We keep losing small pick-and-place and machine-loading jobs because we have no long-stroke gripper for light parts. I want a two-jaw pneumatic parallel gripper with 25 mm total stroke. Customers fit their own fingers, up to 60 mm long. It should carry 0.4 kg at 6 bar, 0.2 kg at 3 bar, and still hold 0.1 kg if the air fails. Supply is 3 to 7 bar from the robot's 5/2 valve, through 1/4 inch tube. Each jaw should average about 140 mm/s. Parts must end up centred within 0.2 mm at the jaws. Each jaw has to survive 230 N pulling it straight off the gripper, and 70 N pushing outward at the tip of a 60 mm finger.

It hangs from a wrist plate with four M5 screws on 38 x 19 mm and two 4 mm dowels on opposite corners of a centred 19 mm square. Fingers have two M4 screws 20 mm apart, a 3 mm dowel midway between them and another 27 mm further in. Keep it under 500 g, 160 mm long with the jaws open, 50 mm deep with its air fittings, and 55 mm from wrist plate to finger faces. The robot needs one "jaws open" signal, 24 V, on an M8 three-pin plug. Expect oil mist and a couple of million cycles a year. Customers must be able to change the seals at a bench without scrapping anything.

We'd sell about 1,000 a year, and each should cost us no more than 200 euros, assembled. We're a machine shop with mills and lathes; coating and hardening go out. Tooling has to stay under 5,000 euros, and one fitter puts them together by hand.

# The design

**What the loads ask for**

Fingers hold by friction. I take 0.15 for dry metal, so 0.4 kg needs 0.4 x 9.81 / 0.15 = 26 N of summed grip just to hang still. I want over twice that, because the robot also accelerates the part. The long finger is the hard case, since its load tilts the jaw and the guide then drags. Holding without air calls for springs that close the jaws. Those springs then oppose opening, which must still work at 3 bar.

**Where the cylinders go**

Each jaw travels 12.5 mm. One piston could drive one jaw, with gearing to the other. That saves a piston, but half the grip would pass through small teeth on every cycle. I give each jaw its own piston, so that the gearing carries only the imbalance.

Two bores side by side don't fit. The fittings stand 14.7 mm off the face, which leaves 35.3 mm of the 50 mm depth, and two M18 caps need 36 mm before any wall. Stacked, they leave 55 - 13 - 36 = 6 mm above the jaw guide for three walls, and the upper piston's drive would have to get past the lower bore. So two opposed pistons share one bore along a body 120 mm long, 30 mm deep and 44 mm high.

**Opening against the springs at 3 bar**

The pistons are stepped. Opening air acts between their 12 mm heads, and closing air acts on 10 mm plungers inside the end caps. At 3 bar a head gives 0.3 x 113 = 34 N against 15.6 N of spring. A 10 mm head would give 24 N, which leaves only 8 N for seals and guide. At 6 bar a plunger closes with 47 N, and the spring adds 11.2 N or more.

The space between head and cap is vented through the slot for the drive pin. The piston seal ends its stroke 2.9 mm inside the polished bore, and the plunger seal stands still in the cap. Neither runs over the slot. Beyond the working length the bore widens in steps, so that seals also go in without scraping over edges.

**Driving and centring the jaws**

A 4 mm steel pin screws into each jaw and stands in a groove that runs right round the piston. The piston can therefore sit at any angle, which saves fitting time.

For centring, a slotted rocker is the simple choice. Its pins could sit at most about 7 mm off centre in an 18 mm guide, so it would lean atan(6.25/7) = 42 degrees at each end of travel and push badly. A 20-tooth pinion of module 0.5 between two racks has the same ratio everywhere. If one jaw is blocked at 7 bar, each rack carries 55 + 16 = 71 N. That is 71 / (5 x 0.5 x 0.32) = 89 MPa in a pinion tooth, which hardened steel takes easily, and about 70 MPa in a rack tooth, where 7075 yields at about 500 MPa.

**A guide that stands long fingers**

Miniature ball rails would run more freely, but would take a large share of 200 euros. I use a greased T guide, cut in the body and hard anodised. Each jaw has a tongue that carries its rack past the middle, and this also lengthens the guide: 75 mm shut and 62.5 mm open. Jaws are paired with bodies by gauge after coating.

The drive pin pushes about 82 mm above the finger tip. With 4 N of seal drag and a guide friction of 0.15, each 60 mm finger grips with (58 - 4) / (1 + 2 x 0.15 x 82 / 62.5) = 39 N at 6 bar.

**Aluminium, and how each piece is made**

Steel jaws would wear well, but each has about 12 cm³, so the pair would add 120 g and take the gripper past 500 g. So the jaws are milled from 7075 bar and hard anodised.

The body is 6061, sawn from an extrusion whose die should fit the tooling money, then milled, bored and honed. A relief along its back saves about 24 g. Pistons and caps are turned in aluminium. The drive pins and pivot are turned from tempered 42CrMo4 bar, and the pinion is turned, hobbed and hardened. A die-casting tool would break the tooling limit.

**Air, springs and the signal**

The lower port feeds the middle of the bore through a 0.6 mm orifice. The upper port feeds a lengthwise gallery, two risers and a 0.5 mm orifice in each cap. These fixed orifices set the speed without flow-control fittings. Pressed balls close the passages. Swivel elbows and push-in connectors take the 1/4 inch tube.

Each spring is 0.7 mm wire, 7.8 mm outside, and sits in the plunger's pocket. It gives 11.2 N shut and 15.6 N open.

Each piston carries a magnet, and the right-hand one works a bought 4 mm switch in a slot along the port face. The switch brings its own lead and M8 plug, so the gripper needs no wiring. Polyurethane pads and washers stop the stroke. About half a millimetre behind them the drive pins stop hard.

**Fitting and service**

The balls go in first. Then, on each side, the piston enters the bore, the jaw slides in from the end, and the drive pin is screwed up from the finger face. Springs and caps follow, each cap with a lock screw. The springs now hold the jaws shut, which times the racks, so the pinion can go up through a window between the jaws and its pivot is pressed in. Fittings, switch and labels come last.

To change seals, shut off the air and vent the caps, take off the finger, loosen the lock screw, unscrew the cap and the drive pin, and draw the piston out of the end. The jaws and pinion stay put.

**Check against the brief**

- Stroke: met, 2 x 12.5 = 25 mm.
- 0.4 kg at 6 bar: met by calculation, with 78 N of grip against 26 N, or 39 N if oil lowers the friction to 0.1. The friction values are assumed and need measuring.
- 0.2 kg at 3 bar: met on the same basis, with 44 N against 13 N, or 20 N with oil.
- 0.1 kg without air: missed in the worst case. As the air fades, friction resists the jaws' giving way, so a gripped part keeps at least the springs' own 2 x 11.2 = 22 N, against 6.5 N, or 10 N with oil. If the part shifts and the jaws must follow it, about 10 N is left, or only 2 x (11.2 - 8) / 1.39 = 4.6 N where seal drag has doubled after a rest. That is less than the 6.5 N, and the part can fall. So the closing line needs a piloted check valve close to the gripper, with a hand vent for seal changes. Its type and place have to be worked out, and its holding time tested with an oily part on a moving robot. The model doesn't have this valve or its vent yet.
- Opening at 3 bar: met, with 18 N left over the spring at full stroke, against an estimated 5 to 7 N of friction, or 9 to 11 N after a rest.
- 140 mm/s: to be tested. It depends on the orifices.
- Centring: to be tested. With 0.04 mm of backlash at each rack and 0.03 mm of pinion play, the centre can shift by 0.04 + 0.03 = 0.07 mm, against 0.2 mm.
- 230 N off the face: met. With the jaws open it acts 60 - 52 = 8 mm from the body's end, so it bears on about 24 mm of the two 3.5 mm lips and bends them at 14 MPa at most, where 6061 yields at about 240 MPa.
- 70 N at the finger tip: met for strength. It puts about 92 N on each end of the guide, which bends the tongue at its last tooth gap with 92 x 17.4 / 16 = 100 MPa, against 500 MPa. Tip movement is to be measured, since the tongue flexes.
- Size: met, at 145 mm open, 44.7 mm deep with fittings, and 48 mm from plate to finger faces. The upper elbow points sideways, which keeps its connector half a millimetre below the mounting face. Pointing up, the connector would rise about 13 mm past that face, 3.5 mm in front of the body, and hit a wide wrist plate. The sensor's lead and the lower tube have to be bent clear of such a plate.
- Mass: 400 to 430 g by estimate, within 500 g; to be weighed.
- Wrist plate, fingers, tube and plug: met, with M5 holes on 38 x 19 mm and 4 mm dowel holes 19 mm apart each way; M4 holes 20 mm apart, with 3 mm dowel holes midway and 27 mm further in; 6.35 mm connectors; and an M8 three-pin plug.
- "Jaws open" signal: to be tested. The magnet passes about 12 mm from the switch, face to face.
- Oil mist: to be tested. Nitrile seals and coated metal suit it. The guide has no wipers, so chips are a weak spot, and whether machine loading calls for wipers must be settled. It can be greased again with the jaws open.
- Cycles: to be tested. The spring reaches about 940 MPa, with little margin for endless life. Before release, the wire must be chosen and its life at 670 to 940 MPa worked out.
- Seal change: met, since all eight seals sit on pistons and caps that come out whole.
- Cost and tooling: not costed, and the check valve counts toward the 200 euros. Quotes for the die, bought pieces and outside work are still needed. The extruded body, plain guide, round pistons and fixed orifices serve both limits.

design.py (build123d, millimetres) builds the pieces and their assembly, and ends with product, the parts list, where each made piece names the folder of its shop programs. Its other words: bodies: what moves as one, the first standing still; joins: how the copies of a body hold; joints: a tree, each at 0 in the pose drawn; stops: copies that meet at the end of a range; couples: gears, screws, belts and cables; springs: their two ends; cables: drawn only; order: each copy with the way it comes from, and how far; show: about six seconds of the product at work; stands: false if it is held, hung or bolted down; mounted: what a wall, door or bench holds; part_of: the larger machine; yearly: how many are made in a year; spec: the ratings, loads, sizes and flows of such a product; drives: what moves each axis; tools: tool points with their payload; tolerances: datums, sizes and fits that matter, by piece.

FILE: design.py
"""Pneumatic two-jaw parallel gripper: 25 mm stroke, spring-assisted closing.

Two opposed pistons run in one stepped bore, and each drives its jaw by a pin. Air between their 12 mm heads opens;
air in the caps, on their 10 mm plungers, closes. A pinion between racks on the jaws keeps them centred.
Lengths run from the middle of the body with the jaws shut, and heights from the jaws' finger faces.
"""
from math import acos, cos, degrees, pi, radians, sin, sqrt, tan

from build123d import *


# Body
LENGTH, HEIGHT = 120, 44
DEPTH = 30
BOTTOM = 4  # the jaws stand this far below the body
TOP, FRONT, END = BOTTOM + HEIGHT, -DEPTH / 2, LENGTH / 2
CORNER_R = 0.5
LEAD_IN = 0.3  # chamfer at the mouth of every seat
PITCH = {2: 0.4, 4: 0.7, 5: 0.8, 6: 0.75, 18: 1}  # metric threads; M6 and M18 are fine
TAP_ROOM, REAM_ROOM, REAM_STOCK = 1.3, 0.6, 0.2  # how much deeper and smaller a blind hole is drilled
WAIST_Y, WAIST_Z, WAIST_SLOPE, WAIST_R = 11.5, (15, 38), 2, 2  # relief along the back

# Sensor slot: a C-slot for 4 mm round cylinder switches, with a rounded mouth
SLOT_Z, SLOT_THROAT, SLOT_R = 36.2, 3.2, 0.5
SLOT_D, SLOT_AXIS = 4.3, 2.3
SLOT_LIP = SLOT_AXIS - sqrt(SLOT_D ** 2 - SLOT_THROAT ** 2) / 2

# Cylinder: it widens toward each end, so that every seal passes slot, holes and thread untouched, and meets its seat on a ramp
BORE_Z, GALLERY_Z = TOP - 22, TOP - 6  # the lower port opens the jaws, the upper port closes them
STROKE = 12.5  # of each jaw
BORE, BORE_END = 12, 19.5  # piston seals and wear bands stay within this length
BORE_HONED = BORE + 0.04  # hard anodising closes it to H8; polished to Ra 0.3
CLEAR_BORE, SHOULDER_X = 13, 37.6  # the drive slot opens into this length, and the cap stops at its end
NOSE_SEAT, NOSE_SEAT_END, CAP_SEAT, CAP_SEAT_END = 15, 44.2, 16, 50.6  # for the cap's two O-rings
CAP_THREAD, CAP_THREAD_DEPTH = 18, 7
RAMP, RAMP_ANGLE, EDGE = 0.5, 30, 0.2
RAMP_L, EDGE_L = RAMP / tan(radians(RAMP_ANGLE)), EDGE / tan(radians(RAMP_ANGLE))
LOCK_X, LOCK_THREAD, LOCK_MOUTH = 56.4, 2, 2.3
LOCK_L = 5  # a set screw locks each cap

# Air passages
PORT_THREAD, PORT_DEPTH, FEED_D = 5, 6.7, 2  # M5 x 0.8 ports to ISO 16030, with 5 of full thread
PORT_ORIFICE, CAP_ORIFICE = 0.6, 0.5  # throttle the stroke to 0.09 s, and its end to under 0.3 m/s
GALLERY_D, GALLERY_BALL, RISER_X, RISER_D, RISER_BALL = 3, 4, 46.2, 2, 3  # pressed balls close the passages
BALL_PRESS, BALL_SUNK = 0.07, 0.5

# Mounting face
MOUNT_X, MOUNT_Y, MOUNT_THREAD, MOUNT_DEPTH = 38, 19, 5, 7  # four M5 holes
MOUNT_DOWELS, MOUNT_DOWEL_D, MOUNT_DOWEL_DEPTH = [(-9.5, MOUNT_Y / 2), (9.5, -MOUNT_Y / 2)], 4, 5  # H7

# T guide: all four faces of the jaw's head guide, and its neck runs clear
NECK_W, HEAD_W, LIP_Z, ROOF_Z = 12, 18, 7.5, 13
SIDE_PLAY, LIFT_PLAY = 0.09, 0.11  # hard anodising takes 0.05; jaws are then gauged and paired with bodies to 0.02 to 0.04 at the sides
CLEAR = 0.2  # between faces that pass without guiding

# Jaw
GAP, JAW_W, JAW_CHAMFER = 3.5, 24, 0.4
JAW_INNER, FLANGE_T = GAP / 2, BOTTOM - CLEAR
JAW_NECK_W, JAW_HEAD_W = NECK_W - 2 * CLEAR, HEAD_W - SIDE_PLAY
JAW_HEAD_Z, JAW_TOP = LIP_Z + LIFT_PLAY / 2, ROOF_Z - LIFT_PLAY / 2
SIDE_HOLE_X, SIDE_HOLE_Z, SIDE_HOLE_D, SIDE_HOLE_MOUTH = 4.5, 2, 2, 2.8
SIDE_HOLE_DEPTH = 3
FINGER_SCREWS, FINGER_THREAD, FINGER_DEPTH = (29.5, 49.5), 4, 8  # two M4 holes
FINGER_DOWELS, FINGER_DOWEL_D, FINGER_DOWEL_DEPTH = (12.5, 39.5), 3, 5  # H7

# Drive pin: it screws into the jaw up to a conical seat, and its tip stands in a groove round the piston
DRIVE_X, DRIVE_D, DRIVE_PLAY, DRIVE_Z = 22.7, 4, 0.02, 0.4  # the play is in the jaw's H7 hole
DRIVE_THREAD, DRIVE_THREAD_L, DRIVE_COLLAR_D, DRIVE_SEAT_Z, SEAT_ANGLE = 6, 5.4, 5, 8.3, 118
SOCKET_AF, SOCKET_DEPTH, CHIP_ROOM = 3, 3, 1
DRIVE_SLOT_W, OVERTRAVEL = 4.4, 0.5  # behind pads and bumpers, the pin stops hard on the slot's end and the cap's nose
DRIVE_SLOT_X = DRIVE_X - DRIVE_D / 2 - OVERTRAVEL + DRIVE_SLOT_W / 2

# Synchroniser
MODULE, TEETH, PRESSURE_ANGLE, BACKLASH = 0.5, 20, 20, 0.07  # 0.04 is left after hard anodising
PITCH_R, TOOTH_PITCH, DEDENDUM = MODULE * TEETH / 2, pi * MODULE, 1.25 * MODULE
RACK_TIP, RACK_GAPS = PITCH_R - MODULE, [(k + 0.5) * TOOTH_PITCH for k in range(-10, 2)]
TONGUE_L, NOTCH_X, NOTCH_Y = 15, 17, 4.2  # each rack reaches past the middle, into a notch of the other jaw
WINDOW_X, WINDOW_W, POCKET_R = 6.5, 15, 2.6  # the pinion goes in through a window between the jaws, which clears it at the hard stop too
PINION_T, PINION_BORE, PINION_FLOAT = 5, 6, 0.15
PIVOT_D, PIVOT_PRESS, PIVOT_L, PIVOT_DEPTH = 4, 0.035, 5.3, 5  # a u7 stem, pressed into an H7 hole up to its shoulder
JOURNAL_D, JOURNAL_L = PINION_BORE - 0.03, PINION_T + 2 * PINION_FLOAT
PIVOT_HEAD_D, PIVOT_HEAD_H = 8, 1.5

# Lip seals, for grooves to JIS B 2406 (P9 and P10), and split wear bands
LIP_SECTION, LIP_L, LIP_GROOVE_W = 1.5, 2.1, 2.4
LIP_FLARE, LIP_T, LIP_HEEL = 0.2, 0.4, 1.1  # each lip is moulded this far past the face that it presses on
BAND_T, BAND_W, BAND_PLAY, SPLIT = 0.8, 2, 0.04, 1
BAND_ROOM = 0.05  # on the diameter of each band's groove, for the anodising and the running play

# Piston, measured from its inner face. It is round all over, and needs no clocking
PISTON_X, PISTON_L, PISTON_D = 0.6, 44, 11.7
SEAL_AT, SEAL_ROOT, BAND_AT, BAND_ROOT = 2.3, BORE - 2 * LIP_SECTION, 5.3, BORE - 2 * BAND_T
GROOVE_AT, GROOVE_W, GROOVE_ROOT = DRIVE_X - PISTON_X, DRIVE_D + 0.1, 4.5
DRIVE_L = BORE_Z - GROOVE_ROOT / 2 - CLEAR - DRIVE_Z
PLUNGER, PLUNGER_LEAD_IN = 10, 0.8
PLUNGER_TURNED = PLUNGER - 0.04  # hard anodising builds it up to f8; polished to Ra 0.3
MAGNET_D, MAGNET_L, GLUE_GAP = 5, 10, 0.1
PAD_T = 2  # the two pads meet when the jaws are shut
MAGNET_SEAT = MAGNET_L + PAD_T - PISTON_X
POCKET_D, POCKET_DEPTH = 8.2, 18.6

# Bore cap, measured from its nose: a screwed-in cup in which the plunger runs
CAP_L, CAP_BORE, CAP_PLAY = END - SHOULDER_X, 10.5, 0.08
BUMPER_D, BUMPER_T = CAP_BORE - GLUE_GAP, 1  # split, so that air gets behind the plunger that rests on it
CAP_DEPTH = PISTON_X + PISTON_L + STROKE + BUMPER_T - SHOULDER_X
CAP_THREAD_L = CAP_THREAD_DEPTH - 1.5 * PITCH[CAP_THREAD]
ROD_SEAL_AT, ROD_SEAL_ROOT, ROD_BAND_AT, ROD_BAND_ROOT = 2.2, PLUNGER + 2 * LIP_SECTION, 5.2, PLUNGER + 2 * BAND_T
O_RING_D = 13  # both O-rings are stretched 3 to 4%, and squeezed 17 to 20%
NOSE_CORD, NOSE_SEAL_AT, NOSE_SEAL_W, NOSE_SEAL_ROOT = 1, 5.1, 1.4, 13.4
CAP_CORD, CAP_SEAL_AT, CAP_SEAL_W, CAP_SEAL_ROOT = 1.5, 11.6, 2, 13.5
AIR_GROOVE_AT, AIR_GROOVE_W, AIR_GROOVE_ROOT = RISER_X - SHOULDER_X, 2.4, 14  # leads from the riser to the orifice at any angle
CAP_SLOT_L, CAP_SLOT_W, CAP_SLOT_DEPTH = 14, 2, 0.9  # for the driver

# Closing spring: 11.2 N shut and 15.6 N open, at 670 to 940 MPa
SPRING_D, SPRING_WIRE, SPRING_COILS, SPRING_FREE = 7.8, 0.7, 19.5, 64
SPRING_X = PISTON_X + PISTON_L - POCKET_DEPTH
SPRING_L = SHOULDER_X + CAP_DEPTH - SPRING_X

# Air fittings
UPPER_ANGLE, LOWER_ANGLE = 0, 136  # the upper connector lies level, below the mounting face
GASKET_D, GASKET_T, STUD_L, FITTING_BORE = 7, 0.5, 4.5, 2.2  # M5 studs to ISO 16030, 4 long past the washer
ELBOW_W, ELBOW_REACH, ELBOW_EDGE = 7, 4.9, 0.5
ELBOW_HEX, ELBOW_HEX_ANGLE = 7, 44  # the head of the hollow stud
ELBOW_AXIS, ELBOW_H, ELBOW_HEX_H = 8.5, 12, 2.2
SLEEVE_D, CONNECTOR_HEX, CONNECTOR_HEX_D, CONNECTOR_HEX_L, CONNECTOR_L = 10.5, 10, 11, 4.6, 11
RING_D, RING_T, RING_NECK, RING_PROUD = 10, 1.4, 8, 0.7
TUBE_D, TUBE_STOP = 6.35, 2  # takes 1/4 inch tube
RING_SUNK, BARB, BARB_L = 3, 0.35, 1

# Sensor, lead and plug
SENSOR_X, SENSOR_L, SENSOR_D, SENSOR_RIB_W, SENSOR_SUNK = 8, 25, 4, 2.9, 0.1
SENSOR_AXIS = SLOT_LIP + sqrt(SENSOR_D ** 2 - SLOT_THROAT ** 2) / 2
SENSOR_SCREW_AT, SENSOR_THREAD, SENSOR_SCREW_L, SENSOR_SCREW_SUNK, LAMP_AT, LAMP_D = 22, 2, 4, 0.31, 6, 1.6
LEAD_D = 2.5
LEAD = [(-4, -16, 36.4), (-12.5, -16.8, 42), (-24.5, -18, 49), (-39, -19, 51.5), (-54, -19, 49.5), (-64.5, -18.5, 42.5), (-70, -18, 33.5), (-77, -16, 24.5), (-86, -10, 17)]
PLUG_AT, PLUG_WAY = (-94, 3, 14.7), (-0.5, 0.8, 0.33)
PLUG_D, PLUG_L, PLUG_TAIL_D, PLUG_TAIL_L, PLUG_GROOVE = 8, 32, 6.4, 13, 0.8
PLUG_RIBS_AT, PLUG_SEAMS_AT = (3, 6, 9), (17, 25)
PLUG_MOUTH, PLUG_MOUTH_L, CONTACT_D, CONTACT_R = 5.6, 6, 1, 1.7  # M8 three-pin face to IEC 61076-2-104

# Labels
LABEL_H, LABEL_T, LABEL_Z, LABEL_MARGIN = 18, 0.2, 14.2, 4.2
TYPE_LABEL_W, TYPE_LABEL_R, BRAND_LABEL_W, BRAND_LABEL_R = 36, 2, 43, 0.8

BASE = (Align.CENTER, Align.CENTER, Align.MIN)
HANGING = (Align.CENTER, Align.CENTER, Align.MAX)


def pilot(d, depth):
    Cylinder(d / 2, depth, align=HANGING, mode=Mode.SUBTRACT)


def core(thread):
    return round(thread - PITCH[thread], 1)


def tapped_hole(thread, depth):
    CounterSinkHole(thread / 2, thread / 2 + LEAD_IN, depth, 90)
    pilot(core(thread), depth + TAP_ROOM)


def reamed_hole(d, depth, under=0.0):
    CounterSinkHole((d - under) / 2, d / 2 + LEAD_IN, depth, 90)
    pilot(d - REAM_STOCK, depth + REAM_ROOM)


def guide_points(stock=0.0):
    """The T guide from its front lip to its back lip, with stock on its faces."""
    neck, head = NECK_W / 2 - stock, HEAD_W / 2 - stock
    half = [(neck, BOTTOM), (neck, LIP_Z + stock), (head, LIP_Z + stock), (head, ROOF_Z - stock)]
    return [(-y, z) for y, z in half] + half[::-1]


def body_outline(stock=0.0):
    """The body's section without its sensor slot, as corners (y, z, radius)."""
    low, high = WAIST_Z
    back = [(-FRONT, BOTTOM, CORNER_R), (-FRONT, low, WAIST_R), (WAIST_Y, low + WAIST_SLOPE, WAIST_R),
            (WAIST_Y, high - WAIST_SLOPE, WAIST_R), (-FRONT, high, WAIST_R), (-FRONT, TOP, CORNER_R), (FRONT, TOP, CORNER_R)]
    return [(FRONT, BOTTOM, CORNER_R)] + [(y, z, 0) for y, z in guide_points(stock)] + back


def bore_steps():
    """The stepped bore from the middle to one end, as (x, diameter)."""
    thread_x = END - CAP_THREAD_DEPTH
    return [(0, BORE_HONED), (BORE_END, BORE_HONED), (BORE_END + RAMP_L, CLEAR_BORE),
            (SHOULDER_X - EDGE_L, CLEAR_BORE), (SHOULDER_X, CLEAR_BORE + 2 * EDGE), (SHOULDER_X, NOSE_SEAT),
            (NOSE_SEAT_END, NOSE_SEAT), (NOSE_SEAT_END + RAMP_L, CAP_SEAT),
            (CAP_SEAT_END, CAP_SEAT), (CAP_SEAT_END + RAMP_L, core(CAP_THREAD)), (thread_x, core(CAP_THREAD)),
            (thread_x, CAP_THREAD), (END - LEAD_IN, CAP_THREAD), (END, CAP_THREAD + 2 * LEAD_IN)]


def make_body():
    outline = body_outline()
    with BuildPart() as body:
        with BuildSketch(Plane.YZ) as section:
            Polygon(*[(y, z) for y, z, _ in outline], align=None)
            with Locations((FRONT + SLOT_AXIS, SLOT_Z)):
                Circle(SLOT_D / 2, mode=Mode.SUBTRACT)
                Rectangle(DEPTH, SLOT_THROAT, align=(Align.MAX, Align.CENTER), mode=Mode.SUBTRACT)
            for y, z, radius in outline + [(FRONT, SLOT_Z + side * SLOT_THROAT / 2, SLOT_R) for side in (1, -1)]:
                if radius:
                    fillet(section.vertices().sort_by_distance((y, z, 0))[0], radius)
            with Locations((0, GALLERY_Z)):
                Circle(GALLERY_D / 2, mode=Mode.SUBTRACT)
        extrude(amount=END, both=True)

        # The stepped bore, and the seats of the gallery's plugs
        with BuildSketch(Plane.XY.offset(BORE_Z)):
            Polygon((END, 0), *[(x, d / 2) for x, d in bore_steps()[::-1]], (0, 0), align=None)
            mirror(about=Plane.YZ)
        revolve(axis=Axis((0, 0, BORE_Z), (1, 0, 0)), mode=Mode.SUBTRACT)
        for side in (1, -1):
            with Locations(Plane((side * END, 0, GALLERY_Z), z_dir=(side, 0, 0))):
                reamed_hole(GALLERY_BALL, GALLERY_BALL, BALL_PRESS)

        # Mounting face: screws, dowels, and the risers from the gallery down to the caps
        with Locations(Plane.XY.offset(TOP)):
            with GridLocations(MOUNT_X, MOUNT_Y, 2, 2):
                tapped_hole(MOUNT_THREAD, MOUNT_DEPTH)
            with Locations(*MOUNT_DOWELS):
                reamed_hole(MOUNT_DOWEL_D, MOUNT_DOWEL_DEPTH)
            with GridLocations(2 * RISER_X, 0, 2, 1):
                reamed_hole(RISER_BALL, RISER_BALL, BALL_PRESS)
                pilot(RISER_D, TOP - BORE_Z)

        # Port face: two ports with their feed holes, and the holes for the caps' lock screws
        with Locations(Plane.XZ.offset(-FRONT)):
            for z, feed in ((BORE_Z, PORT_ORIFICE), (GALLERY_Z, FEED_D)):
                with Locations((0, z)):
                    tapped_hole(PORT_THREAD, PORT_DEPTH)
                    pilot(feed, -FRONT)
            with Locations((-LOCK_X, BORE_Z), (LOCK_X, BORE_Z)):
                CounterSinkHole(LOCK_THREAD / 2, LOCK_MOUTH / 2, -FRONT, 90)

        # Roof of the guide: slots for the drive pins, which run out through the caps' shoulders, and the pinion's pivot
        with BuildSketch(Plane.XY.offset(ROOF_Z)):
            with GridLocations(DRIVE_SLOT_X + SHOULDER_X, 0, 2, 1):
                SlotCenterToCenter(SHOULDER_X - DRIVE_SLOT_X, DRIVE_SLOT_W)
        extrude(amount=BORE_Z - ROOF_Z, mode=Mode.SUBTRACT)
        with Locations(Plane((0, 0, ROOF_Z), z_dir=(0, 0, -1))):
            reamed_hole(PIVOT_D, PIVOT_DEPTH)
    return body.part


def make_jaw():
    half = [(JAW_W / 2, 0), (JAW_W / 2, FLANGE_T), (JAW_NECK_W / 2, FLANGE_T), (JAW_NECK_W / 2, JAW_HEAD_Z), (JAW_HEAD_W / 2, JAW_HEAD_Z), (JAW_HEAD_W / 2, JAW_TOP)]
    with BuildPart() as jaw:
        with BuildSketch(Plane.YZ.offset(JAW_INNER)):
            Polygon(*half, *[(-y, z) for y, z in half[::-1]], align=None)
        extrude(amount=END - JAW_INNER)
        outer_end = jaw.edges().filter_by(Axis.Z).group_by(Axis.X)[-1]
        chamfer(outer_end.group_by(Axis.Z)[-1], JAW_CHAMFER)

        # The inner end has the window for the pinion, and a notch for the other jaw's tongue
        with BuildSketch():
            RectangleRounded(2 * WINDOW_X, WINDOW_W, POCKET_R)
        extrude(amount=ROOF_Z, mode=Mode.SUBTRACT)
        chamfer(jaw.edges().group_by(Axis.Z)[0], JAW_CHAMFER)
        with BuildSketch(Plane.XY.offset(LIP_Z - CLEAR)):
            with Locations((0, NOTCH_Y)):
                RectangleRounded(2 * NOTCH_X, JAW_W, POCKET_R, align=(Align.CENTER, Align.MIN))
        extrude(amount=ROOF_Z, mode=Mode.SUBTRACT)

        # The tongue carries the rack, and lengthens the head's bearing in the guide
        with BuildSketch(Plane.XY.offset(JAW_HEAD_Z)) as tongue:
            with Locations((WINDOW_X, 0)):
                Rectangle(WINDOW_X + TONGUE_L, JAW_HEAD_W / 2, align=(Align.MAX, Align.MAX))
            chamfer(tongue.vertices().group_by(Axis.X)[0].sort_by(Axis.Y)[0], JAW_CHAMFER)
            with Locations((WINDOW_X, -RACK_TIP)):
                RectangleRounded(LENGTH, JAW_W, POCKET_R, align=(Align.MAX, Align.MIN), mode=Mode.SUBTRACT)
            flank = [((TOOTH_PITCH / 2 + BACKLASH) / 2 + y * tan(radians(PRESSURE_ANGLE)), y) for y in (-DEDENDUM, DEDENDUM)]
            with Locations(*[(x, -PITCH_R) for x in RACK_GAPS]):
                Polygon(*flank, *[(-x, y) for x, y in flank[::-1]], align=None, mode=Mode.SUBTRACT)
        extrude(amount=JAW_TOP - JAW_HEAD_Z)

        # Finger face
        with Locations(Plane.XY.rotated((180, 0, 0))):
            with Locations((DRIVE_X, 0)):
                tapped_hole(DRIVE_THREAD, DRIVE_SEAT_Z - TAP_ROOM)
            with Locations((DRIVE_X, 0, -DRIVE_SEAT_Z)):
                CounterSinkHole(DRIVE_D / 2, core(DRIVE_THREAD) / 2, ROOF_Z, SEAT_ANGLE)
            with Locations(*[(x, 0) for x in FINGER_SCREWS]):
                tapped_hole(FINGER_THREAD, FINGER_DEPTH)
            with Locations(*[(x, 0) for x in FINGER_DOWELS]):
                reamed_hole(FINGER_DOWEL_D, FINGER_DOWEL_DEPTH)
        for side in (1, -1):
            with Locations(Plane((SIDE_HOLE_X, side * JAW_W / 2, SIDE_HOLE_Z), z_dir=(0, side, 0))):
                CounterSinkHole(SIDE_HOLE_D / 2, SIDE_HOLE_MOUTH / 2, SIDE_HOLE_DEPTH, 90)
    return jaw.part


def piston_steps():
    """The piston's outside from its inner face, as (diameter, z)."""
    taper = 2 * PLUNGER_LEAD_IN * tan(radians(20))
    return [(PISTON_D - 2 * LEAD_IN, 0), (PISTON_D, LEAD_IN), (PISTON_D, GROOVE_AT), (PLUNGER_TURNED, GROOVE_AT),
            (PLUNGER_TURNED, PISTON_L - PLUNGER_LEAD_IN), (PLUNGER_TURNED - taper, PISTON_L)]


def cap_steps():
    """The cap's outside from its nose, as (diameter, z)."""
    nose, neck, thread_at = NOSE_SEAT - CAP_PLAY, CAP_SEAT - CAP_PLAY, CAP_L - CAP_THREAD_L
    return [(nose - 2 * EDGE, 0), (nose, EDGE), (nose, AIR_GROOVE_AT), (neck, AIR_GROOVE_AT), (neck, thread_at),
            (CAP_THREAD, thread_at + (CAP_THREAD - neck) / 2), (CAP_THREAD, CAP_L - 2 * LEAD_IN), (CAP_THREAD - 4 * LEAD_IN, CAP_L)]


def drive_pin_steps():
    """The drive pin's outside from its socket, as (diameter, z)."""
    shank, chamfer_l = DRIVE_D - DRIVE_PLAY, (DRIVE_THREAD - DRIVE_COLLAR_D) / 2
    seat = [(d, DRIVE_SEAT_Z - DRIVE_Z + (core(DRIVE_THREAD) - d) / 2 / tan(radians(SEAT_ANGLE / 2))) for d in (DRIVE_COLLAR_D, shank)]
    return [(DRIVE_COLLAR_D, 0), (DRIVE_THREAD, chamfer_l), (DRIVE_THREAD, DRIVE_THREAD_L - chamfer_l), (DRIVE_COLLAR_D, DRIVE_THREAD_L),
            *seat, (shank, DRIVE_L - LEAD_IN), (shank - 2 * LEAD_IN, DRIVE_L)]


def pivot_steps():
    """The pivot pin's outside from its head, as (diameter, z)."""
    shoulder, stem = PIVOT_HEAD_H + JOURNAL_L, PIVOT_D + PIVOT_PRESS
    return [(PIVOT_HEAD_D - 2 * LEAD_IN, 0), (PIVOT_HEAD_D, LEAD_IN), (PIVOT_HEAD_D, PIVOT_HEAD_H), (JOURNAL_D, PIVOT_HEAD_H),
            (JOURNAL_D, shoulder), (stem, shoulder), (stem, shoulder + PIVOT_L - RAMP_L), (stem - RAMP, shoulder + PIVOT_L)]


def turned(steps):
    """The half section of a turned piece."""
    with BuildSketch(Plane.XZ) as section:
        Polygon((0, 0), *[(d / 2, z) for d, z in steps], (0, steps[-1][1]), align=None)
    return section.sketch


PISTON_GROOVES = [(SEAL_AT, LIP_GROOVE_W, SEAL_ROOT), (BAND_AT, BAND_W, BAND_ROOT - BAND_ROOM), (GROOVE_AT, GROOVE_W, GROOVE_ROOT)]
CAP_GROOVES = [(NOSE_SEAL_AT, NOSE_SEAL_W, NOSE_SEAL_ROOT), (AIR_GROOVE_AT, AIR_GROOVE_W, AIR_GROOVE_ROOT), (CAP_SEAL_AT, CAP_SEAL_W, CAP_SEAL_ROOT)]
CAP_INNER_GROOVES = [(ROD_SEAL_AT, LIP_GROOVE_W, ROD_SEAL_ROOT), (ROD_BAND_AT, BAND_W, ROD_BAND_ROOT + BAND_ROOM)]


def make_piston():
    with BuildPart() as piston:
        revolve(turned(piston_steps()), Axis.Z)
        with BuildSketch(Plane.XZ):
            for z, width, root in PISTON_GROOVES:
                with Locations((root / 2, z)):
                    Rectangle(BORE, width, align=(Align.MIN, Align.CENTER))
        revolve(axis=Axis.Z, mode=Mode.SUBTRACT)
        flanks = piston.edges().filter_by(GeomType.CIRCLE).filter_by_position(Axis.Z, GROOVE_AT - GROOVE_W, GROOVE_AT + GROOVE_W)
        chamfer(flanks.sort_by(SortBy.RADIUS)[-2:], LEAD_IN)
        with Locations((0, 0, PISTON_L)):
            CounterSinkHole(POCKET_D / 2, POCKET_D / 2 + EDGE / 2, POCKET_DEPTH, 90)
        with Locations(Plane.XY.rotated((180, 0, 0))):
            CounterSinkHole((MAGNET_D + GLUE_GAP) / 2, MAGNET_D / 2 + LEAD_IN, MAGNET_SEAT, 90)
    return piston.part


def make_bore_cap():
    with BuildPart() as cap:
        revolve(turned(cap_steps()), Axis.Z)
        with Locations(Plane.XY.rotated((180, 0, 0))):
            CounterSinkHole(CAP_BORE / 2, CAP_BORE / 2 + EDGE, CAP_DEPTH, 90)
        with BuildSketch(Plane.XZ):
            for z, width, root in CAP_GROOVES:
                with Locations((root / 2, z)):
                    Rectangle(BORE, width, align=(Align.MIN, Align.CENTER))
            for z, width, root in CAP_INNER_GROOVES:
                with Locations((0, z)):
                    Rectangle(root / 2, width, align=(Align.MIN, Align.CENTER))
        revolve(axis=Axis.Z, mode=Mode.SUBTRACT)
        with Locations(Plane((-CAP_SEAT / 2, 0, AIR_GROOVE_AT), z_dir=(-1, 0, 0))):
            pilot(CAP_ORIFICE, CAP_SEAT / 2)
        with BuildSketch(Plane.XY.offset(CAP_L)):
            SlotOverall(CAP_SLOT_L, CAP_SLOT_W, rotation=90)
        extrude(amount=-CAP_SLOT_DEPTH, mode=Mode.SUBTRACT)
    return cap.part


def make_drive_pin():
    with BuildPart() as drive_pin:
        revolve(turned(drive_pin_steps()), Axis.Z)
        with BuildSketch():
            RegularPolygon(SOCKET_AF / 2, 6, major_radius=False)
        extrude(amount=SOCKET_DEPTH, mode=Mode.SUBTRACT)
        Cylinder(SOCKET_AF / 2, SOCKET_DEPTH + CHIP_ROOM, align=BASE, mode=Mode.SUBTRACT)
    return drive_pin.part


def make_pivot_pin():
    with BuildPart() as pivot:
        revolve(turned(pivot_steps()), Axis.Z)
    return pivot.part


def flank_point(radius, side):
    """A point on the involute flank of the pinion's tooth that points along +x."""
    base = PITCH_R * cos(radians(PRESSURE_ANGLE))
    roll, pitch_roll = acos(min(base / radius, 1)), radians(PRESSURE_ANGLE)
    angle = pi / 2 / TEETH + tan(pitch_roll) - pitch_roll - tan(roll) + roll
    return radius * cos(angle), side * radius * sin(angle)


def make_pinion():
    root, base, tip = PITCH_R - DEDENDUM, PITCH_R * cos(radians(PRESSURE_ANGLE)), PITCH_R + MODULE
    with BuildSketch() as tooth:
        with BuildLine():
            for side in (1, -1):
                Line((0, 0), flank_point(base, side))
                ThreePointArc(*[flank_point(radius, side) for radius in (base, PITCH_R, tip)])
            ThreePointArc(flank_point(tip, 1), (tip, 0), flank_point(tip, -1))
        make_face()
    with BuildPart() as pinion:
        Cylinder(tip, PINION_T, align=BASE)
        Hole(PINION_BORE / 2)
        chamfer(pinion.edges().filter_by(GeomType.CIRCLE), LEAD_IN)
        with BuildSketch():
            Circle(tip + MODULE)
            with PolarLocations(0, TEETH):
                add(tooth.sketch, mode=Mode.SUBTRACT)
            Circle(root, mode=Mode.SUBTRACT)
        extrude(amount=PINION_T, mode=Mode.SUBTRACT)
    return pinion.part


def ring(outer, inner, length):
    with BuildPart() as part:
        with BuildSketch():
            Circle(outer / 2)
            Circle(inner / 2, mode=Mode.SUBTRACT)
        extrude(amount=length)
    return part.part


def split_ring(outer, inner, length):
    with BuildPart() as part:
        add(ring(outer, inner, length))
        Box(outer, SPLIT, length, align=(Align.MAX, Align.CENTER, Align.MIN), mode=Mode.SUBTRACT)
    return part.part


def o_ring(cord):
    with BuildPart() as part:
        Torus((O_RING_D + cord) / 2, cord / 2)
    return part.part


def lip_seal(inner):
    """A U-cup with its heel on z = 0; the air lies on the side of its lips."""
    middle, half = (inner + LIP_SECTION) / 2, LIP_SECTION / 2
    flank = [(half - LIP_FLARE / 2, 0), (half, LIP_HEEL), (half + LIP_FLARE, LIP_L), (half + LIP_FLARE - LIP_T, LIP_L), (half - LIP_T, LIP_HEEL)]
    with BuildPart() as part:
        with BuildSketch(Plane.XZ):
            Polygon(*[(middle + r, z) for r, z in flank], *[(middle - r, z) for r, z in flank[::-1]], align=None)
        revolve(axis=Axis.Z)
    return part.part


def pin(d, length, edge):
    with BuildPart() as part:
        Cylinder(d / 2, length, align=BASE)
        chamfer(part.edges().filter_by(GeomType.CIRCLE), edge)
    return part.part


def set_screw(thread, length):
    with BuildPart() as screw:
        Cylinder(thread / 2, length, align=HANGING)
        chamfer(screw.edges().sort_by(Axis.Z)[0], 0.12 * thread)
        with BuildSketch():
            RegularPolygon(thread / 4, 6, major_radius=False)
        extrude(amount=-0.4 * thread, mode=Mode.SUBTRACT)
    return screw.part


def ball(d):
    with BuildPart() as part:
        Sphere(d / 2)
    return part.part


def label(width, radius):
    with BuildPart() as part:
        with BuildSketch():
            RectangleRounded(width, LABEL_H, radius)
        extrude(amount=LABEL_T)
    return part.part


def make_closing_spring():
    return ring(SPRING_D, SPRING_D - 2 * SPRING_WIRE, SPRING_L)


def make_type_label():
    return label(TYPE_LABEL_W, TYPE_LABEL_R)


def make_brand_label():
    return label(BRAND_LABEL_W, BRAND_LABEL_R)


def make_magnet():
    return pin(MAGNET_D, MAGNET_L, 0.15)


def make_piston_pad():
    return pin(MAGNET_D, PAD_T, LEAD_IN)


def make_cap_bumper():
    return split_ring(BUMPER_D, POCKET_D, BUMPER_T)


def make_wear_band():
    return split_ring(BORE, BAND_ROOT, BAND_W - 2 * BAND_PLAY)


def make_plunger_band():
    return split_ring(ROD_BAND_ROOT, PLUNGER, BAND_W - 2 * BAND_PLAY)


def make_piston_seal():
    return lip_seal(SEAL_ROOT)


def make_plunger_seal():
    return lip_seal(PLUNGER)


def make_nose_seal():
    return o_ring(NOSE_CORD)


def make_cap_seal():
    return o_ring(CAP_CORD)


def make_gasket():
    return ring(GASKET_D, PORT_THREAD, GASKET_T)


def make_gallery_plug():
    return ball(GALLERY_BALL)


def make_riser_plug():
    return ball(RISER_BALL)


def make_sensor_screw():
    return set_screw(SENSOR_THREAD, SENSOR_SCREW_L)


def make_lock_screw():
    return set_screw(LOCK_THREAD, LOCK_L)


def make_elbow():
    """Swivel elbow: a hollow M5 stud with a hexagon head, and round it a body with an M5 outlet toward +x."""
    with BuildPart() as elbow:
        with BuildSketch(Plane.XY.offset(ELBOW_H)):
            Circle(ELBOW_W / 2)
            Rectangle(ELBOW_REACH, ELBOW_W, align=(Align.MIN, Align.CENTER))
        extrude(amount=-2 * (ELBOW_H - ELBOW_AXIS))
        chamfer(elbow.edges().filter_by(Axis.X).group_by(Axis.Z)[-1] + elbow.edges().filter_by(GeomType.CIRCLE).group_by(Axis.Z)[-1], ELBOW_EDGE)
        Cylinder(ELBOW_W / 2, ELBOW_AXIS, align=BASE)
        with BuildPart(Plane.XY.offset(ELBOW_H)) as head:
            Cylinder(ELBOW_HEX / 2 + 2 * LEAD_IN, ELBOW_HEX_H, align=BASE)
            chamfer(head.edges().sort_by(Axis.Z)[-1], 2 * LEAD_IN + EDGE)
            with BuildSketch(Plane.XY.offset(ELBOW_H)):
                RegularPolygon(ELBOW_HEX / 2, 6, major_radius=False, rotation=ELBOW_HEX_ANGLE)
            extrude(amount=ELBOW_HEX_H, mode=Mode.INTERSECT)
        Cylinder(PORT_THREAD / 2, STUD_L, align=HANGING)
        with Locations((0, 0, ELBOW_AXIS + FITTING_BORE / 2)):
            Cylinder(FITTING_BORE / 2, DEPTH, align=HANGING, mode=Mode.SUBTRACT)
        with Locations(Plane((ELBOW_REACH, 0, ELBOW_AXIS), z_dir=(1, 0, 0))):
            CounterBoreHole(FITTING_BORE / 2, PORT_THREAD / 2, STUD_L, ELBOW_REACH)
    return elbow.part


def make_connector():
    """Push-in connector: an M5 stud below its hexagon, and the sleeve above."""
    with BuildPart() as connector:
        with BuildSketch():
            RegularPolygon(CONNECTOR_HEX / 2, 6, major_radius=False, rotation=30)
            Circle(CONNECTOR_HEX_D / 2, mode=Mode.INTERSECT)
        extrude(amount=CONNECTOR_HEX_L)
        with Locations((0, 0, CONNECTOR_HEX_L)):
            Cylinder(CONNECTOR_HEX / 2 - LEAD_IN, LEAD_IN, align=BASE)
        with Locations((0, 0, CONNECTOR_L)):
            Cylinder(SLEEVE_D / 2, CONNECTOR_L - CONNECTOR_HEX_L - LEAD_IN, align=HANGING)
        chamfer(connector.edges().group_by(Axis.Z)[-1], LEAD_IN)
        Cylinder(PORT_THREAD / 2, STUD_L, align=HANGING)
        with Locations((0, 0, CONNECTOR_L)):
            CounterBoreHole(TUBE_D / 2, RING_NECK / 2, RING_SUNK, CONNECTOR_L - TUBE_STOP)
            Hole(FITTING_BORE / 2)
        with Locations((0, 0, CONNECTOR_L - RING_SUNK + BARB_L)):
            Cylinder(RING_NECK / 2 + BARB, BARB_L + RING_PROUD, align=HANGING, mode=Mode.SUBTRACT)
    return connector.part


def make_release_ring():
    with BuildPart() as release:
        with Locations((0, 0, RING_PROUD)):
            Cylinder(RING_D / 2, RING_T, align=BASE)
            fillet(release.edges().group_by(Axis.Z)[-1], RING_T / 2)
            Cylinder(RING_NECK / 2, RING_PROUD + RING_SUNK, align=HANGING)
        with Locations((0, 0, -RING_SUNK)):
            Cone(RING_NECK / 2, RING_NECK / 2 + BARB, BARB_L, align=BASE)
        Hole(TUBE_D / 2)
    return release.part


def make_sensor():
    """Magnetic switch: z = 0 is the port face, and its screw lifts it against the slot's lips."""
    with BuildPart() as sensor:
        with BuildSketch(Plane.YZ):
            with Locations((0, -SENSOR_AXIS)):
                Circle(SENSOR_D / 2)
                Rectangle(SENSOR_RIB_W, SENSOR_AXIS - SENSOR_SUNK, align=(Align.CENTER, Align.MIN))
        extrude(amount=SENSOR_L)
        with Locations((SENSOR_SCREW_AT, 0)):
            Hole(SENSOR_THREAD / 2)
        with Locations((LAMP_AT, 0)):
            Hole(LAMP_D / 2, LEAD_IN)
    return sensor.part


def make_sensor_plug():
    with BuildPart() as plug:
        Cone(PLUG_TAIL_D / 2, PLUG_D / 2, PLUG_TAIL_L, align=BASE)
        with Locations((0, 0, PLUG_L)):
            Cylinder(PLUG_D / 2, PLUG_L - PLUG_TAIL_L, align=HANGING)
        ends = plug.edges().filter_by(GeomType.CIRCLE).sort_by(Axis.Z)
        fillet([ends[0], ends[-1]], PLUG_GROOVE)
        with BuildSketch(Plane.XZ):
            with Locations(*[(PLUG_TAIL_D / 2 - LEAD_IN, z) for z in PLUG_RIBS_AT], *[(PLUG_D / 2 - PLUG_GROOVE / 2, z) for z in PLUG_SEAMS_AT]):
                Rectangle(PLUG_D, PLUG_GROOVE, align=(Align.MIN, Align.CENTER))
        revolve(axis=Axis.Z, mode=Mode.SUBTRACT)
        with Locations((0, 0, PLUG_L - PLUG_MOUTH_L)):
            Cylinder(PLUG_MOUTH / 2, PLUG_MOUTH_L, align=BASE, mode=Mode.SUBTRACT)
            with PolarLocations(CONTACT_R, 3, angular_range=270):
                Cylinder(CONTACT_D / 2, PLUG_MOUTH_L - 1, align=BASE)
    return plug.part


# Places
HALVES = [Rot(0, 0, 0), Rot(0, 0, 180)]  # the right half, then the left
PORT_FACE = Pos(0, FRONT, 0) * Rot(90, 0, 0)
PORTS = [PORT_FACE * Pos(0, GALLERY_Z) * Rot(0, 0, UPPER_ANGLE), PORT_FACE * Pos(0, BORE_Z) * Rot(0, 0, LOWER_ANGLE)]
OUTLETS = [port * Pos(ELBOW_REACH, 0, GASKET_T + ELBOW_AXIS) * Rot(0, 90, 0) for port in PORTS]
SENSOR = PORT_FACE * Pos(SENSOR_X, SLOT_Z)
PINION_Z = ROOF_Z - PINION_FLOAT - PINION_T


def in_bore(x, facing=1):
    """The two places on the bore's axis, x from the middle, with z pointing outward, or inward if facing is -1."""
    return [half * Pos(x, 0, BORE_Z) * Rot(0, 90 * facing, 0) for half in HALVES]


def point(place, z=0.0):
    return list((place * Pos(0, 0, z)).position)


def way(place):
    return list(Plane(place).z_dir)

if __name__ == "__main__":
    jaw, piston, bore_cap, closing_spring, drive_pin = make_jaw(), make_piston(), make_bore_cap(), make_closing_spring(), make_drive_pin()
    piston_seal, wear_band, magnet, piston_pad = make_piston_seal(), make_wear_band(), make_magnet(), make_piston_pad()
    plunger_seal, plunger_band, cap_bumper = make_plunger_seal(), make_plunger_band(), make_cap_bumper()
    nose_seal, cap_seal, lock_screw = make_nose_seal(), make_cap_seal(), make_lock_screw()
    gallery_plug, riser_plug = make_gallery_plug(), make_riser_plug()
    gasket, elbow, connector, release_ring = make_gasket(), make_elbow(), make_connector(), make_release_ring()
    assembly = Compound(children=[
        Location() * make_body(),  # Body-1
        *[half * jaw for half in HALVES],  # Jaw
        *[place * piston for place in in_bore(PISTON_X)],  # Piston
        *[place * piston_seal for place in in_bore(PISTON_X + SEAL_AT + LIP_GROOVE_W / 2, -1)],  # Piston seal
        *[place * wear_band for place in in_bore(PISTON_X + BAND_AT - BAND_W / 2 + BAND_PLAY)],  # Wear band
        *[place * piston_pad for place in in_bore(0)],  # Piston pad
        *[place * magnet for place in in_bore(PAD_T)],  # Magnet
        *[half * Pos(DRIVE_X, 0, DRIVE_Z) * drive_pin for half in HALVES],  # Drive pin
        Pos(0, 0, PINION_Z) * Rot(0, 0, 180 / TEETH) * make_pinion(),  # Pinion-1
        Pos(0, 0, ROOF_Z - JOURNAL_L - PIVOT_HEAD_H) * make_pivot_pin(),  # Pivot pin-1
        *[place * closing_spring for place in in_bore(SPRING_X)],  # Closing spring
        *[place * bore_cap for place in in_bore(SHOULDER_X)],  # Bore cap
        *[place * plunger_seal for place in in_bore(SHOULDER_X + ROD_SEAL_AT - LIP_GROOVE_W / 2)],  # Plunger seal
        *[place * plunger_band for place in in_bore(SHOULDER_X + ROD_BAND_AT - BAND_W / 2 + BAND_PLAY)],  # Plunger band
        *[place * nose_seal for place in in_bore(SHOULDER_X + NOSE_SEAL_AT)],  # Nose seal
        *[place * cap_seal for place in in_bore(SHOULDER_X + CAP_SEAL_AT)],  # Cap seal
        *[place * cap_bumper for place in in_bore(SHOULDER_X + CAP_DEPTH - BUMPER_T)],  # Cap bumper
        *[PORT_FACE * Pos(x, BORE_Z, FRONT + CAP_THREAD / 2 + LOCK_L) * lock_screw for x in (LOCK_X, -LOCK_X)],  # Lock screw
        *[half * Pos(END - BALL_SUNK - GALLERY_BALL / 2, 0, GALLERY_Z) * gallery_plug for half in HALVES],  # Gallery plug
        *[half * Pos(RISER_X, 0, TOP - BALL_SUNK - RISER_BALL / 2) * riser_plug for half in HALVES],  # Riser plug
        *[place * gasket for place in PORTS + OUTLETS],  # Gasket
        *[port * Pos(0, 0, GASKET_T) * elbow for port in PORTS],  # Elbow
        *[outlet * Pos(0, 0, GASKET_T) * connector for outlet in OUTLETS],  # Connector
        *[outlet * Pos(0, 0, GASKET_T + CONNECTOR_L) * release_ring for outlet in OUTLETS],  # Release ring
        SENSOR * make_sensor(),  # Sensor-1
        SENSOR * Pos(SENSOR_SCREW_AT, 0, -SENSOR_SCREW_SUNK) * make_sensor_screw(),  # Sensor screw-1
        Plane(PLUG_AT, z_dir=PLUG_WAY).location * make_sensor_plug(),  # Sensor plug-1
        PORT_FACE * Pos(LABEL_MARGIN + TYPE_LABEL_W / 2 - END, LABEL_Z) * make_type_label(),  # Type label-1
        PORT_FACE * Pos(END - LABEL_MARGIN - BRAND_LABEL_W / 2, LABEL_Z) * make_brand_label(),  # Brand label-1
    ])


def sliding(n):
    """The copies that slide with jaw n."""
    return [f"{name}-{n}" for name in ("Jaw", "Drive pin", "Piston", "Magnet", "Piston pad", "Piston seal", "Wear band")]


def fit_piston(n, side):
    inner, outer = [-side, 0, 0], [side, 0, 0]
    return [{"group": f"piston {n}", "steps": [
        {"put": [f"Piston-{n}"]},
        {"put": [f"Magnet-{n}"], "from": inner, "travel": 15},
        {"put": [f"Piston pad-{n}"], "from": inner, "travel": 5},
        {"put": [f"Wear band-{n}"], "from": inner, "travel": 10},
        {"put": [f"Piston seal-{n}"], "from": inner, "travel": 6}]},
        {"put": [f"@piston {n}"], "from": outer, "travel": 65},
        {"put": [f"Jaw-{n}"], "from": outer, "travel": 80},
        {"put": [f"Drive pin-{n}"], "from": [0, 0, -1], "travel": 26}]


def fit_cap(n, side):
    inner, outer = [-side, 0, 0], [side, 0, 0]
    return [{"put": [f"Closing spring-{n}"], "from": outer, "travel": 40},
            {"group": f"cap {n}", "steps": [
                {"put": [f"Bore cap-{n}"]},
                {"put": [f"Cap bumper-{n}"], "from": inner, "travel": 24},
                {"put": [f"Plunger band-{n}"], "from": inner, "travel": 10},
                {"put": [f"Plunger seal-{n}"], "from": inner, "travel": 6},
                {"put": [f"Cap seal-{n}"], "from": inner, "travel": 15},
                {"put": [f"Nose seal-{n}"], "from": inner, "travel": 8}]},
            {"put": [f"@cap {n}"], "from": outer, "travel": 26},
            {"put": [f"Lock screw-{n}"], "from": [0, -1, 0], "travel": 8}]


def fit_connector(n):
    outward = way(OUTLETS[n - 1])
    return [{"put": [f"Gasket-{n + 2}"], "from": outward, "travel": 5},
            {"put": [f"Connector-{n}", f"Release ring-{n}"], "from": outward, "travel": 10}]


def thread(d, male, start, end):
    return {"male": male, "d": d, "pitch": PITCH[d], "from": start, "to": end}


JAWS = [(1, "right jaw", 1), (2, "left jaw", -1)]
OPENING_FORCE = round(0.6 * pi * BORE ** 2 / 4)  # N at 6 bar
CLOSING_FORCE = round(0.6 * pi * PLUNGER ** 2 / 4)  # N at 6 bar
PEAK_FORCE = round(0.7 * pi * PLUNGER ** 2 / 4)  # N at 7 bar
FINGER_REACH = 60  # the longest finger that a user may fit
LEAD_Y = FRONT + SENSOR_AXIS
NICKEL, CLEAR_ANODISED = "#d5d9c6 satin nickel", "#c4c6c4 anodised aluminium"
BLACK_STEEL = {"material": "alloy steel 42CrMo4", "finish": "blackened steel"}
LIP_SEAL = {"material": "rubber NBR", "finish": "black rubber", "grams": 0.1}
BAND = {"material": "PTFE", "finish": "#6b5238 plastic", "grams": 0.12, "flexible": True}
CONNECTOR = "push-in connector, 1/4 inch tube to M5, 10 bar"
SWITCH = "magnetic cylinder switch for 4 mm C-slot, PNP, 10-30 V DC 100 mA, with lead and M8 3-pin plug"

product = {
    "name": "Pneumatic parallel gripper",
    "yearly": 1000,
    "pieces": {
        "Body": {"folder": "body", "material": "aluminium 6061-T6", "finish": "#a3a397 anodised aluminium",
                 "threads": [thread(CAP_THREAD, False, [side * END, 0, BORE_Z], [side * (END - CAP_THREAD_DEPTH), 0, BORE_Z]) for side in (1, -1)]},
        "Jaw": {"folder": "jaw", "material": "aluminium 7075-T6", "finish": "#7c7c6e anodised aluminium",
                "threads": [thread(DRIVE_THREAD, False, [DRIVE_X, 0, 0], [DRIVE_X, 0, DRIVE_SEAT_Z - TAP_ROOM])]},
        "Piston": {"folder": "piston", "material": "aluminium 7075-T6", "finish": "#7c7c6e anodised aluminium"},
        "Bore cap": {"folder": "bore_cap", "material": "aluminium 6061-T6", "finish": CLEAR_ANODISED,
                     "threads": [thread(CAP_THREAD, True, [0, 0, CAP_L - CAP_THREAD_L], [0, 0, CAP_L])]},
        "Drive pin": {"folder": "drive_pin", **BLACK_STEEL, "threads": [thread(DRIVE_THREAD, True, [0, 0, 0], [0, 0, DRIVE_THREAD_L])]},
        "Pinion": {"folder": "pinion", **BLACK_STEEL},
        "Pivot pin": {"folder": "pivot_pin", **BLACK_STEEL},
        "Closing spring": {"folder": "closing_spring", "material": "spring steel", "finish": "steel"},
        "Type label": {"folder": "type_label", "material": "PET", "finish": "#d3dcc8 plastic"},
        "Brand label": {"folder": "brand_label", "material": "PET", "finish": "#e9e9d6 plastic"},
        "Lock screw": {"bought": f"nylon-tipped socket set screw M{LOCK_THREAD} x {LOCK_L}", **BLACK_STEEL, "grams": 0.1,
                       "threads": [thread(LOCK_THREAD, True, [0, 0, 0], [0, 0, -LOCK_L])]},
        # Greased, each lip seal drags about 2 N, and twice that after a rest
        "Piston seal": {"bought": f"low-friction pneumatic lip seal (mini-Y cup) {SEAL_ROOT:g} x {BORE} x {LIP_L}", **LIP_SEAL},
        "Plunger seal": {"bought": f"low-friction pneumatic lip seal (mini-Y cup) {PLUNGER} x {ROD_SEAL_ROOT:g} x {LIP_L}", **LIP_SEAL},
        "Nose seal": {"bought": f"ORING {O_RING_D}x{NOSE_CORD}", "material": "rubber NBR"},
        "Cap seal": {"bought": f"ORING {O_RING_D}x{CAP_CORD}", "material": "rubber NBR"},
        "Wear band": {"bought": f"split piston guide ring {BORE} x {BAND_ROOT:g} x {BAND_W}", **BAND},
        "Plunger band": {"bought": f"split rod guide ring {PLUNGER} x {ROD_BAND_ROOT:g} x {BAND_W}", **BAND},
        "Magnet": {"bought": f"MAGNET {MAGNET_D}x{MAGNET_L}"},
        "Piston pad": {"bought": f"polyurethane bumper disc {MAGNET_D} x {PAD_T}, 90 Shore A", "material": "TPU", "finish": "#d9a441 plastic", "grams": 0.05},
        "Cap bumper": {"bought": f"split polyurethane washer {BUMPER_D:g} x {POCKET_D} x {BUMPER_T}, 90 Shore A", "material": "TPU", "finish": "#d9a441 plastic", "grams": 0.04},
        "Gallery plug": {"bought": f"BALL {GALLERY_BALL}"},
        "Riser plug": {"bought": f"BALL {RISER_BALL}"},
        "Gasket": {"bought": "sealing washer for M5 fittings", "material": "PA6", "finish": "dark grey plastic", "grams": 0.01},
        "Elbow": {"bought": "swivel elbow, M5 male to M5 female, 10 bar", "material": "brass CW617N", "finish": NICKEL, "grams": 5,
                  "threads": [thread(PORT_THREAD, True, [0, 0, 0], [0, 0, -STUD_L]), thread(PORT_THREAD, False, [ELBOW_REACH, 0, ELBOW_AXIS], [ELBOW_REACH - STUD_L, 0, ELBOW_AXIS])]},
        "Connector": {"bought": CONNECTOR, "material": "brass C360", "finish": NICKEL, "grams": 6, "threads": [thread(PORT_THREAD, True, [0, 0, 0], [0, 0, -STUD_L])]},
        "Release ring": {"bought": CONNECTOR, "material": "acetal (POM)", "finish": "#f5862d plastic", "grams": 0.2},
        "Sensor": {"bought": SWITCH, "material": "PA6", "finish": "black plastic", "grams": 2,
                   "threads": [thread(SENSOR_THREAD, False, [SENSOR_SCREW_AT, 0, -SENSOR_SUNK], [SENSOR_SCREW_AT, 0, -SENSOR_AXIS - SENSOR_D / 2])]},
        "Sensor screw": {"bought": f"ISO4026 M{SENSOR_THREAD}x{SENSOR_SCREW_L}", "finish": "blackened steel"},
        "Sensor plug": {"bought": SWITCH, "material": "TPU", "finish": "#4b4b48 plastic", "grams": 4},  # polyurethane moulded over brass pins
    },
    "bodies": {"housing": ["Body-1"], "right jaw": sliding(1), "left jaw": sliding(2), "pinion": ["Pinion-1"]},
    "joins": [
        ["Pivot pin-1", "Body-1", "press"], ["Type label-1", "Body-1", "glue"], ["Brand label-1", "Body-1", "glue"],
        *[[f"{name}-{n}", "Body-1", "press"] for name in ("Gallery plug", "Riser plug") for n in (1, 2)],
        *[[f"{first}-{n}", f"{second}-{n}", "glue"] for n in (1, 2) for first, second in (("Magnet", "Piston"), ("Piston pad", "Piston"), ("Cap bumper", "Bore cap"))],
    ],
    "joints": [
        *[{"name": name, "type": "slide", "on": "housing", "moves": name, "at": [side * DRIVE_X, 0, LIP_Z], "axis": [side, 0, 0], "range": [0, STROKE]} for _, name, side in JAWS],
        {"name": "pinion", "type": "hinge", "on": "housing", "moves": "pinion", "at": [0, 0, PINION_Z], "axis": [0, 0, 1], "range": [0, degrees(STROKE / PITCH_R)]},
    ],
    "couples": [{"follows": "pinion", "drive": "right jaw", "ratio": degrees(1 / PITCH_R), "between": ["Pinion-1", "Jaw-1"]},
                {"follows": "left jaw", "drive": "pinion", "ratio": radians(PITCH_R), "between": ["Jaw-2", "Pinion-1"]}],
    "stops": [
        *[{"joint": name, "at": 0, "between": ["Piston pad-1", "Piston pad-2"]} for _, name, _ in JAWS],
        *[{"joint": name, "at": STROKE, "between": [f"Piston-{n}", f"Cap bumper-{n}"]} for n, name, _ in JAWS],
    ],
    "springs": [{"copy": f"Closing spring-{n}", "from": [name, [side * SPRING_X, 0, BORE_Z]], "to": ["housing", [side * (SPRING_X + SPRING_L), 0, BORE_Z]]}
                for n, name, side in JAWS],
    # The cylinder is the body's own bore. The ratings are the air's alone when closing, without springs and friction
    "drives": [{"joint": name, "by": ["Body-1", f"Piston-{n}"], "rated": CLOSING_FORCE, "peak": PEAK_FORCE, "speed": 140} for n, name, _ in JAWS],
    # The payload holds at 6 bar, where the jaws grip with 106 N together, and 60 mm fingers with 75 N or more. At 3 bar it is 0.2 kg.
    "tools": [{"on": "Jaw-1", "at": [JAW_INNER, 0, 0], "payload_kg": 0.4}],
    # Air: 3 to 7 bar from the host's 5/2 valve. Lower port -> orifice -> between the pistons: opens. Upper port -> gallery -> risers -> caps' orifices: closes.
    # 24 V DC, 0.1 A from the host's input card, through the M8 plug and the one lead, to the switch: pin 1 brown plus, pin 3 blue zero, pin 4 black signal.
    # The host's stop circuit drops the valve to "closed". Without air the springs shut the jaws, but can lose even 0.1 kg if it shifts: the closing line needs a piloted check valve.
    "cables": [{"d": LEAD_D, "finish": "#454543 plastic", "through": [
        ["housing", [SENSOR_X, LEAD_Y, SLOT_Z], [-1, 0, 0]], *[["housing", list(at)] for at in LEAD], ["housing", list(PLUG_AT), list(PLUG_WAY)]]}],
    # Bore, seals, bands, springs, guide, racks and pivot get an NLGI 2 PTFE grease that suits NBR as they go in. With the jaws open,
    # guide, racks and pinion can be greased again through the gap. The drive pins take a medium thread locker and 1 N m, the caps 2 N m.
    "order": [
        {"put": ["Body-1"]},
        {"put": ["Gallery plug-1"], "from": [1, 0, 0], "travel": 8},
        {"put": ["Gallery plug-2"], "from": [-1, 0, 0], "travel": 8},
        {"put": ["Riser plug-1", "Riser plug-2"], "from": [0, 0, 1], "travel": 8},
        *fit_piston(1, 1), *fit_piston(2, -1),
        *fit_cap(1, 1), *fit_cap(2, -1),
        # The springs now hold both jaws shut, which times the racks; these centre the pinion for its pivot
        {"put": ["Pinion-1"], "from": [0, 0, -1], "travel": 16},
        {"put": ["Pivot pin-1"], "from": [0, 0, -1], "travel": 20},
        {"put": ["Gasket-1", "Gasket-2"], "from": [0, -1, 0], "travel": 5},
        {"put": ["Elbow-1", "Elbow-2"], "from": [0, -1, 0], "travel": 10},
        *fit_connector(1), *fit_connector(2),
        {"put": ["Sensor-1", "Sensor plug-1"], "from": [-1, 0, 0], "travel": 100},
        {"put": ["Sensor screw-1"], "from": [0, -1, 0], "travel": 8},
        {"put": ["Type label-1", "Brand label-1"], "from": [0, -1, 0], "travel": 5},
    ],
    "show": [
        {"move": {"right jaw": STROKE}, "seconds": 1.5}, {"move": {"right jaw": 0}, "seconds": 1.5},
        {"move": {"right jaw": STROKE}, "seconds": 1}, {"move": {"right jaw": STROKE / 3}, "seconds": 1},
        {"move": {"right jaw": STROKE}, "seconds": 0.5}, {"move": {"right jaw": 0}, "seconds": 0.5},
    ],
    "tolerances": {"Pivot pin": {"features": [{"at": [(PIVOT_D + PIVOT_PRESS) / 2, 0, PIVOT_HEAD_H + JOURNAL_L + PIVOT_L / 2], "size": "h7"}]}},
    "stands": False,
    "mounted": ["Body-1"],
    "part_of": "pick-and-place robot",
    "spec": {
        "grams": 400,
        "volts": 24,
        "mates": [["Body-1", "M5"], ["Jaw-1", "M4"], ["Jaw-2", "M4"]],
        "loads": [{"in": "Body-1", "bar": 7}, {"on": "Jaw-1", "newtons": 230, "way": [0, 0, -1], "at": [sum(FINGER_SCREWS) / 2, 0, 0]},
                  {"on": "Jaw-2", "newtons": 70, "way": [-1, 0, 0], "at": [-JAW_INNER, 0, -FINGER_REACH]}],
        # Each piston opens with 68 N at 6 bar and 34 N at 3 bar, against 16 N of spring and 5 to 7 N of friction
        "work": [{"drive": "right jaw", "by": "fluid", "out": "left jaw", "travel": STROKE, "newtons": 85, "rated": 2 * OPENING_FORCE}],
        "flows": [{"of": "air", "bar": 7, "in": point(OUTLETS[port], CONNECTOR_L / 2), "out": [x, 0, BORE_Z + z], "bore": bore}
                  for port, x, z, bore in ((1, 0, 4, PORT_ORIFICE), (0, CAP_SEAT_END, 0, CAP_ORIFICE), (0, -CAP_SEAT_END, 0, CAP_ORIFICE))],
    },
}
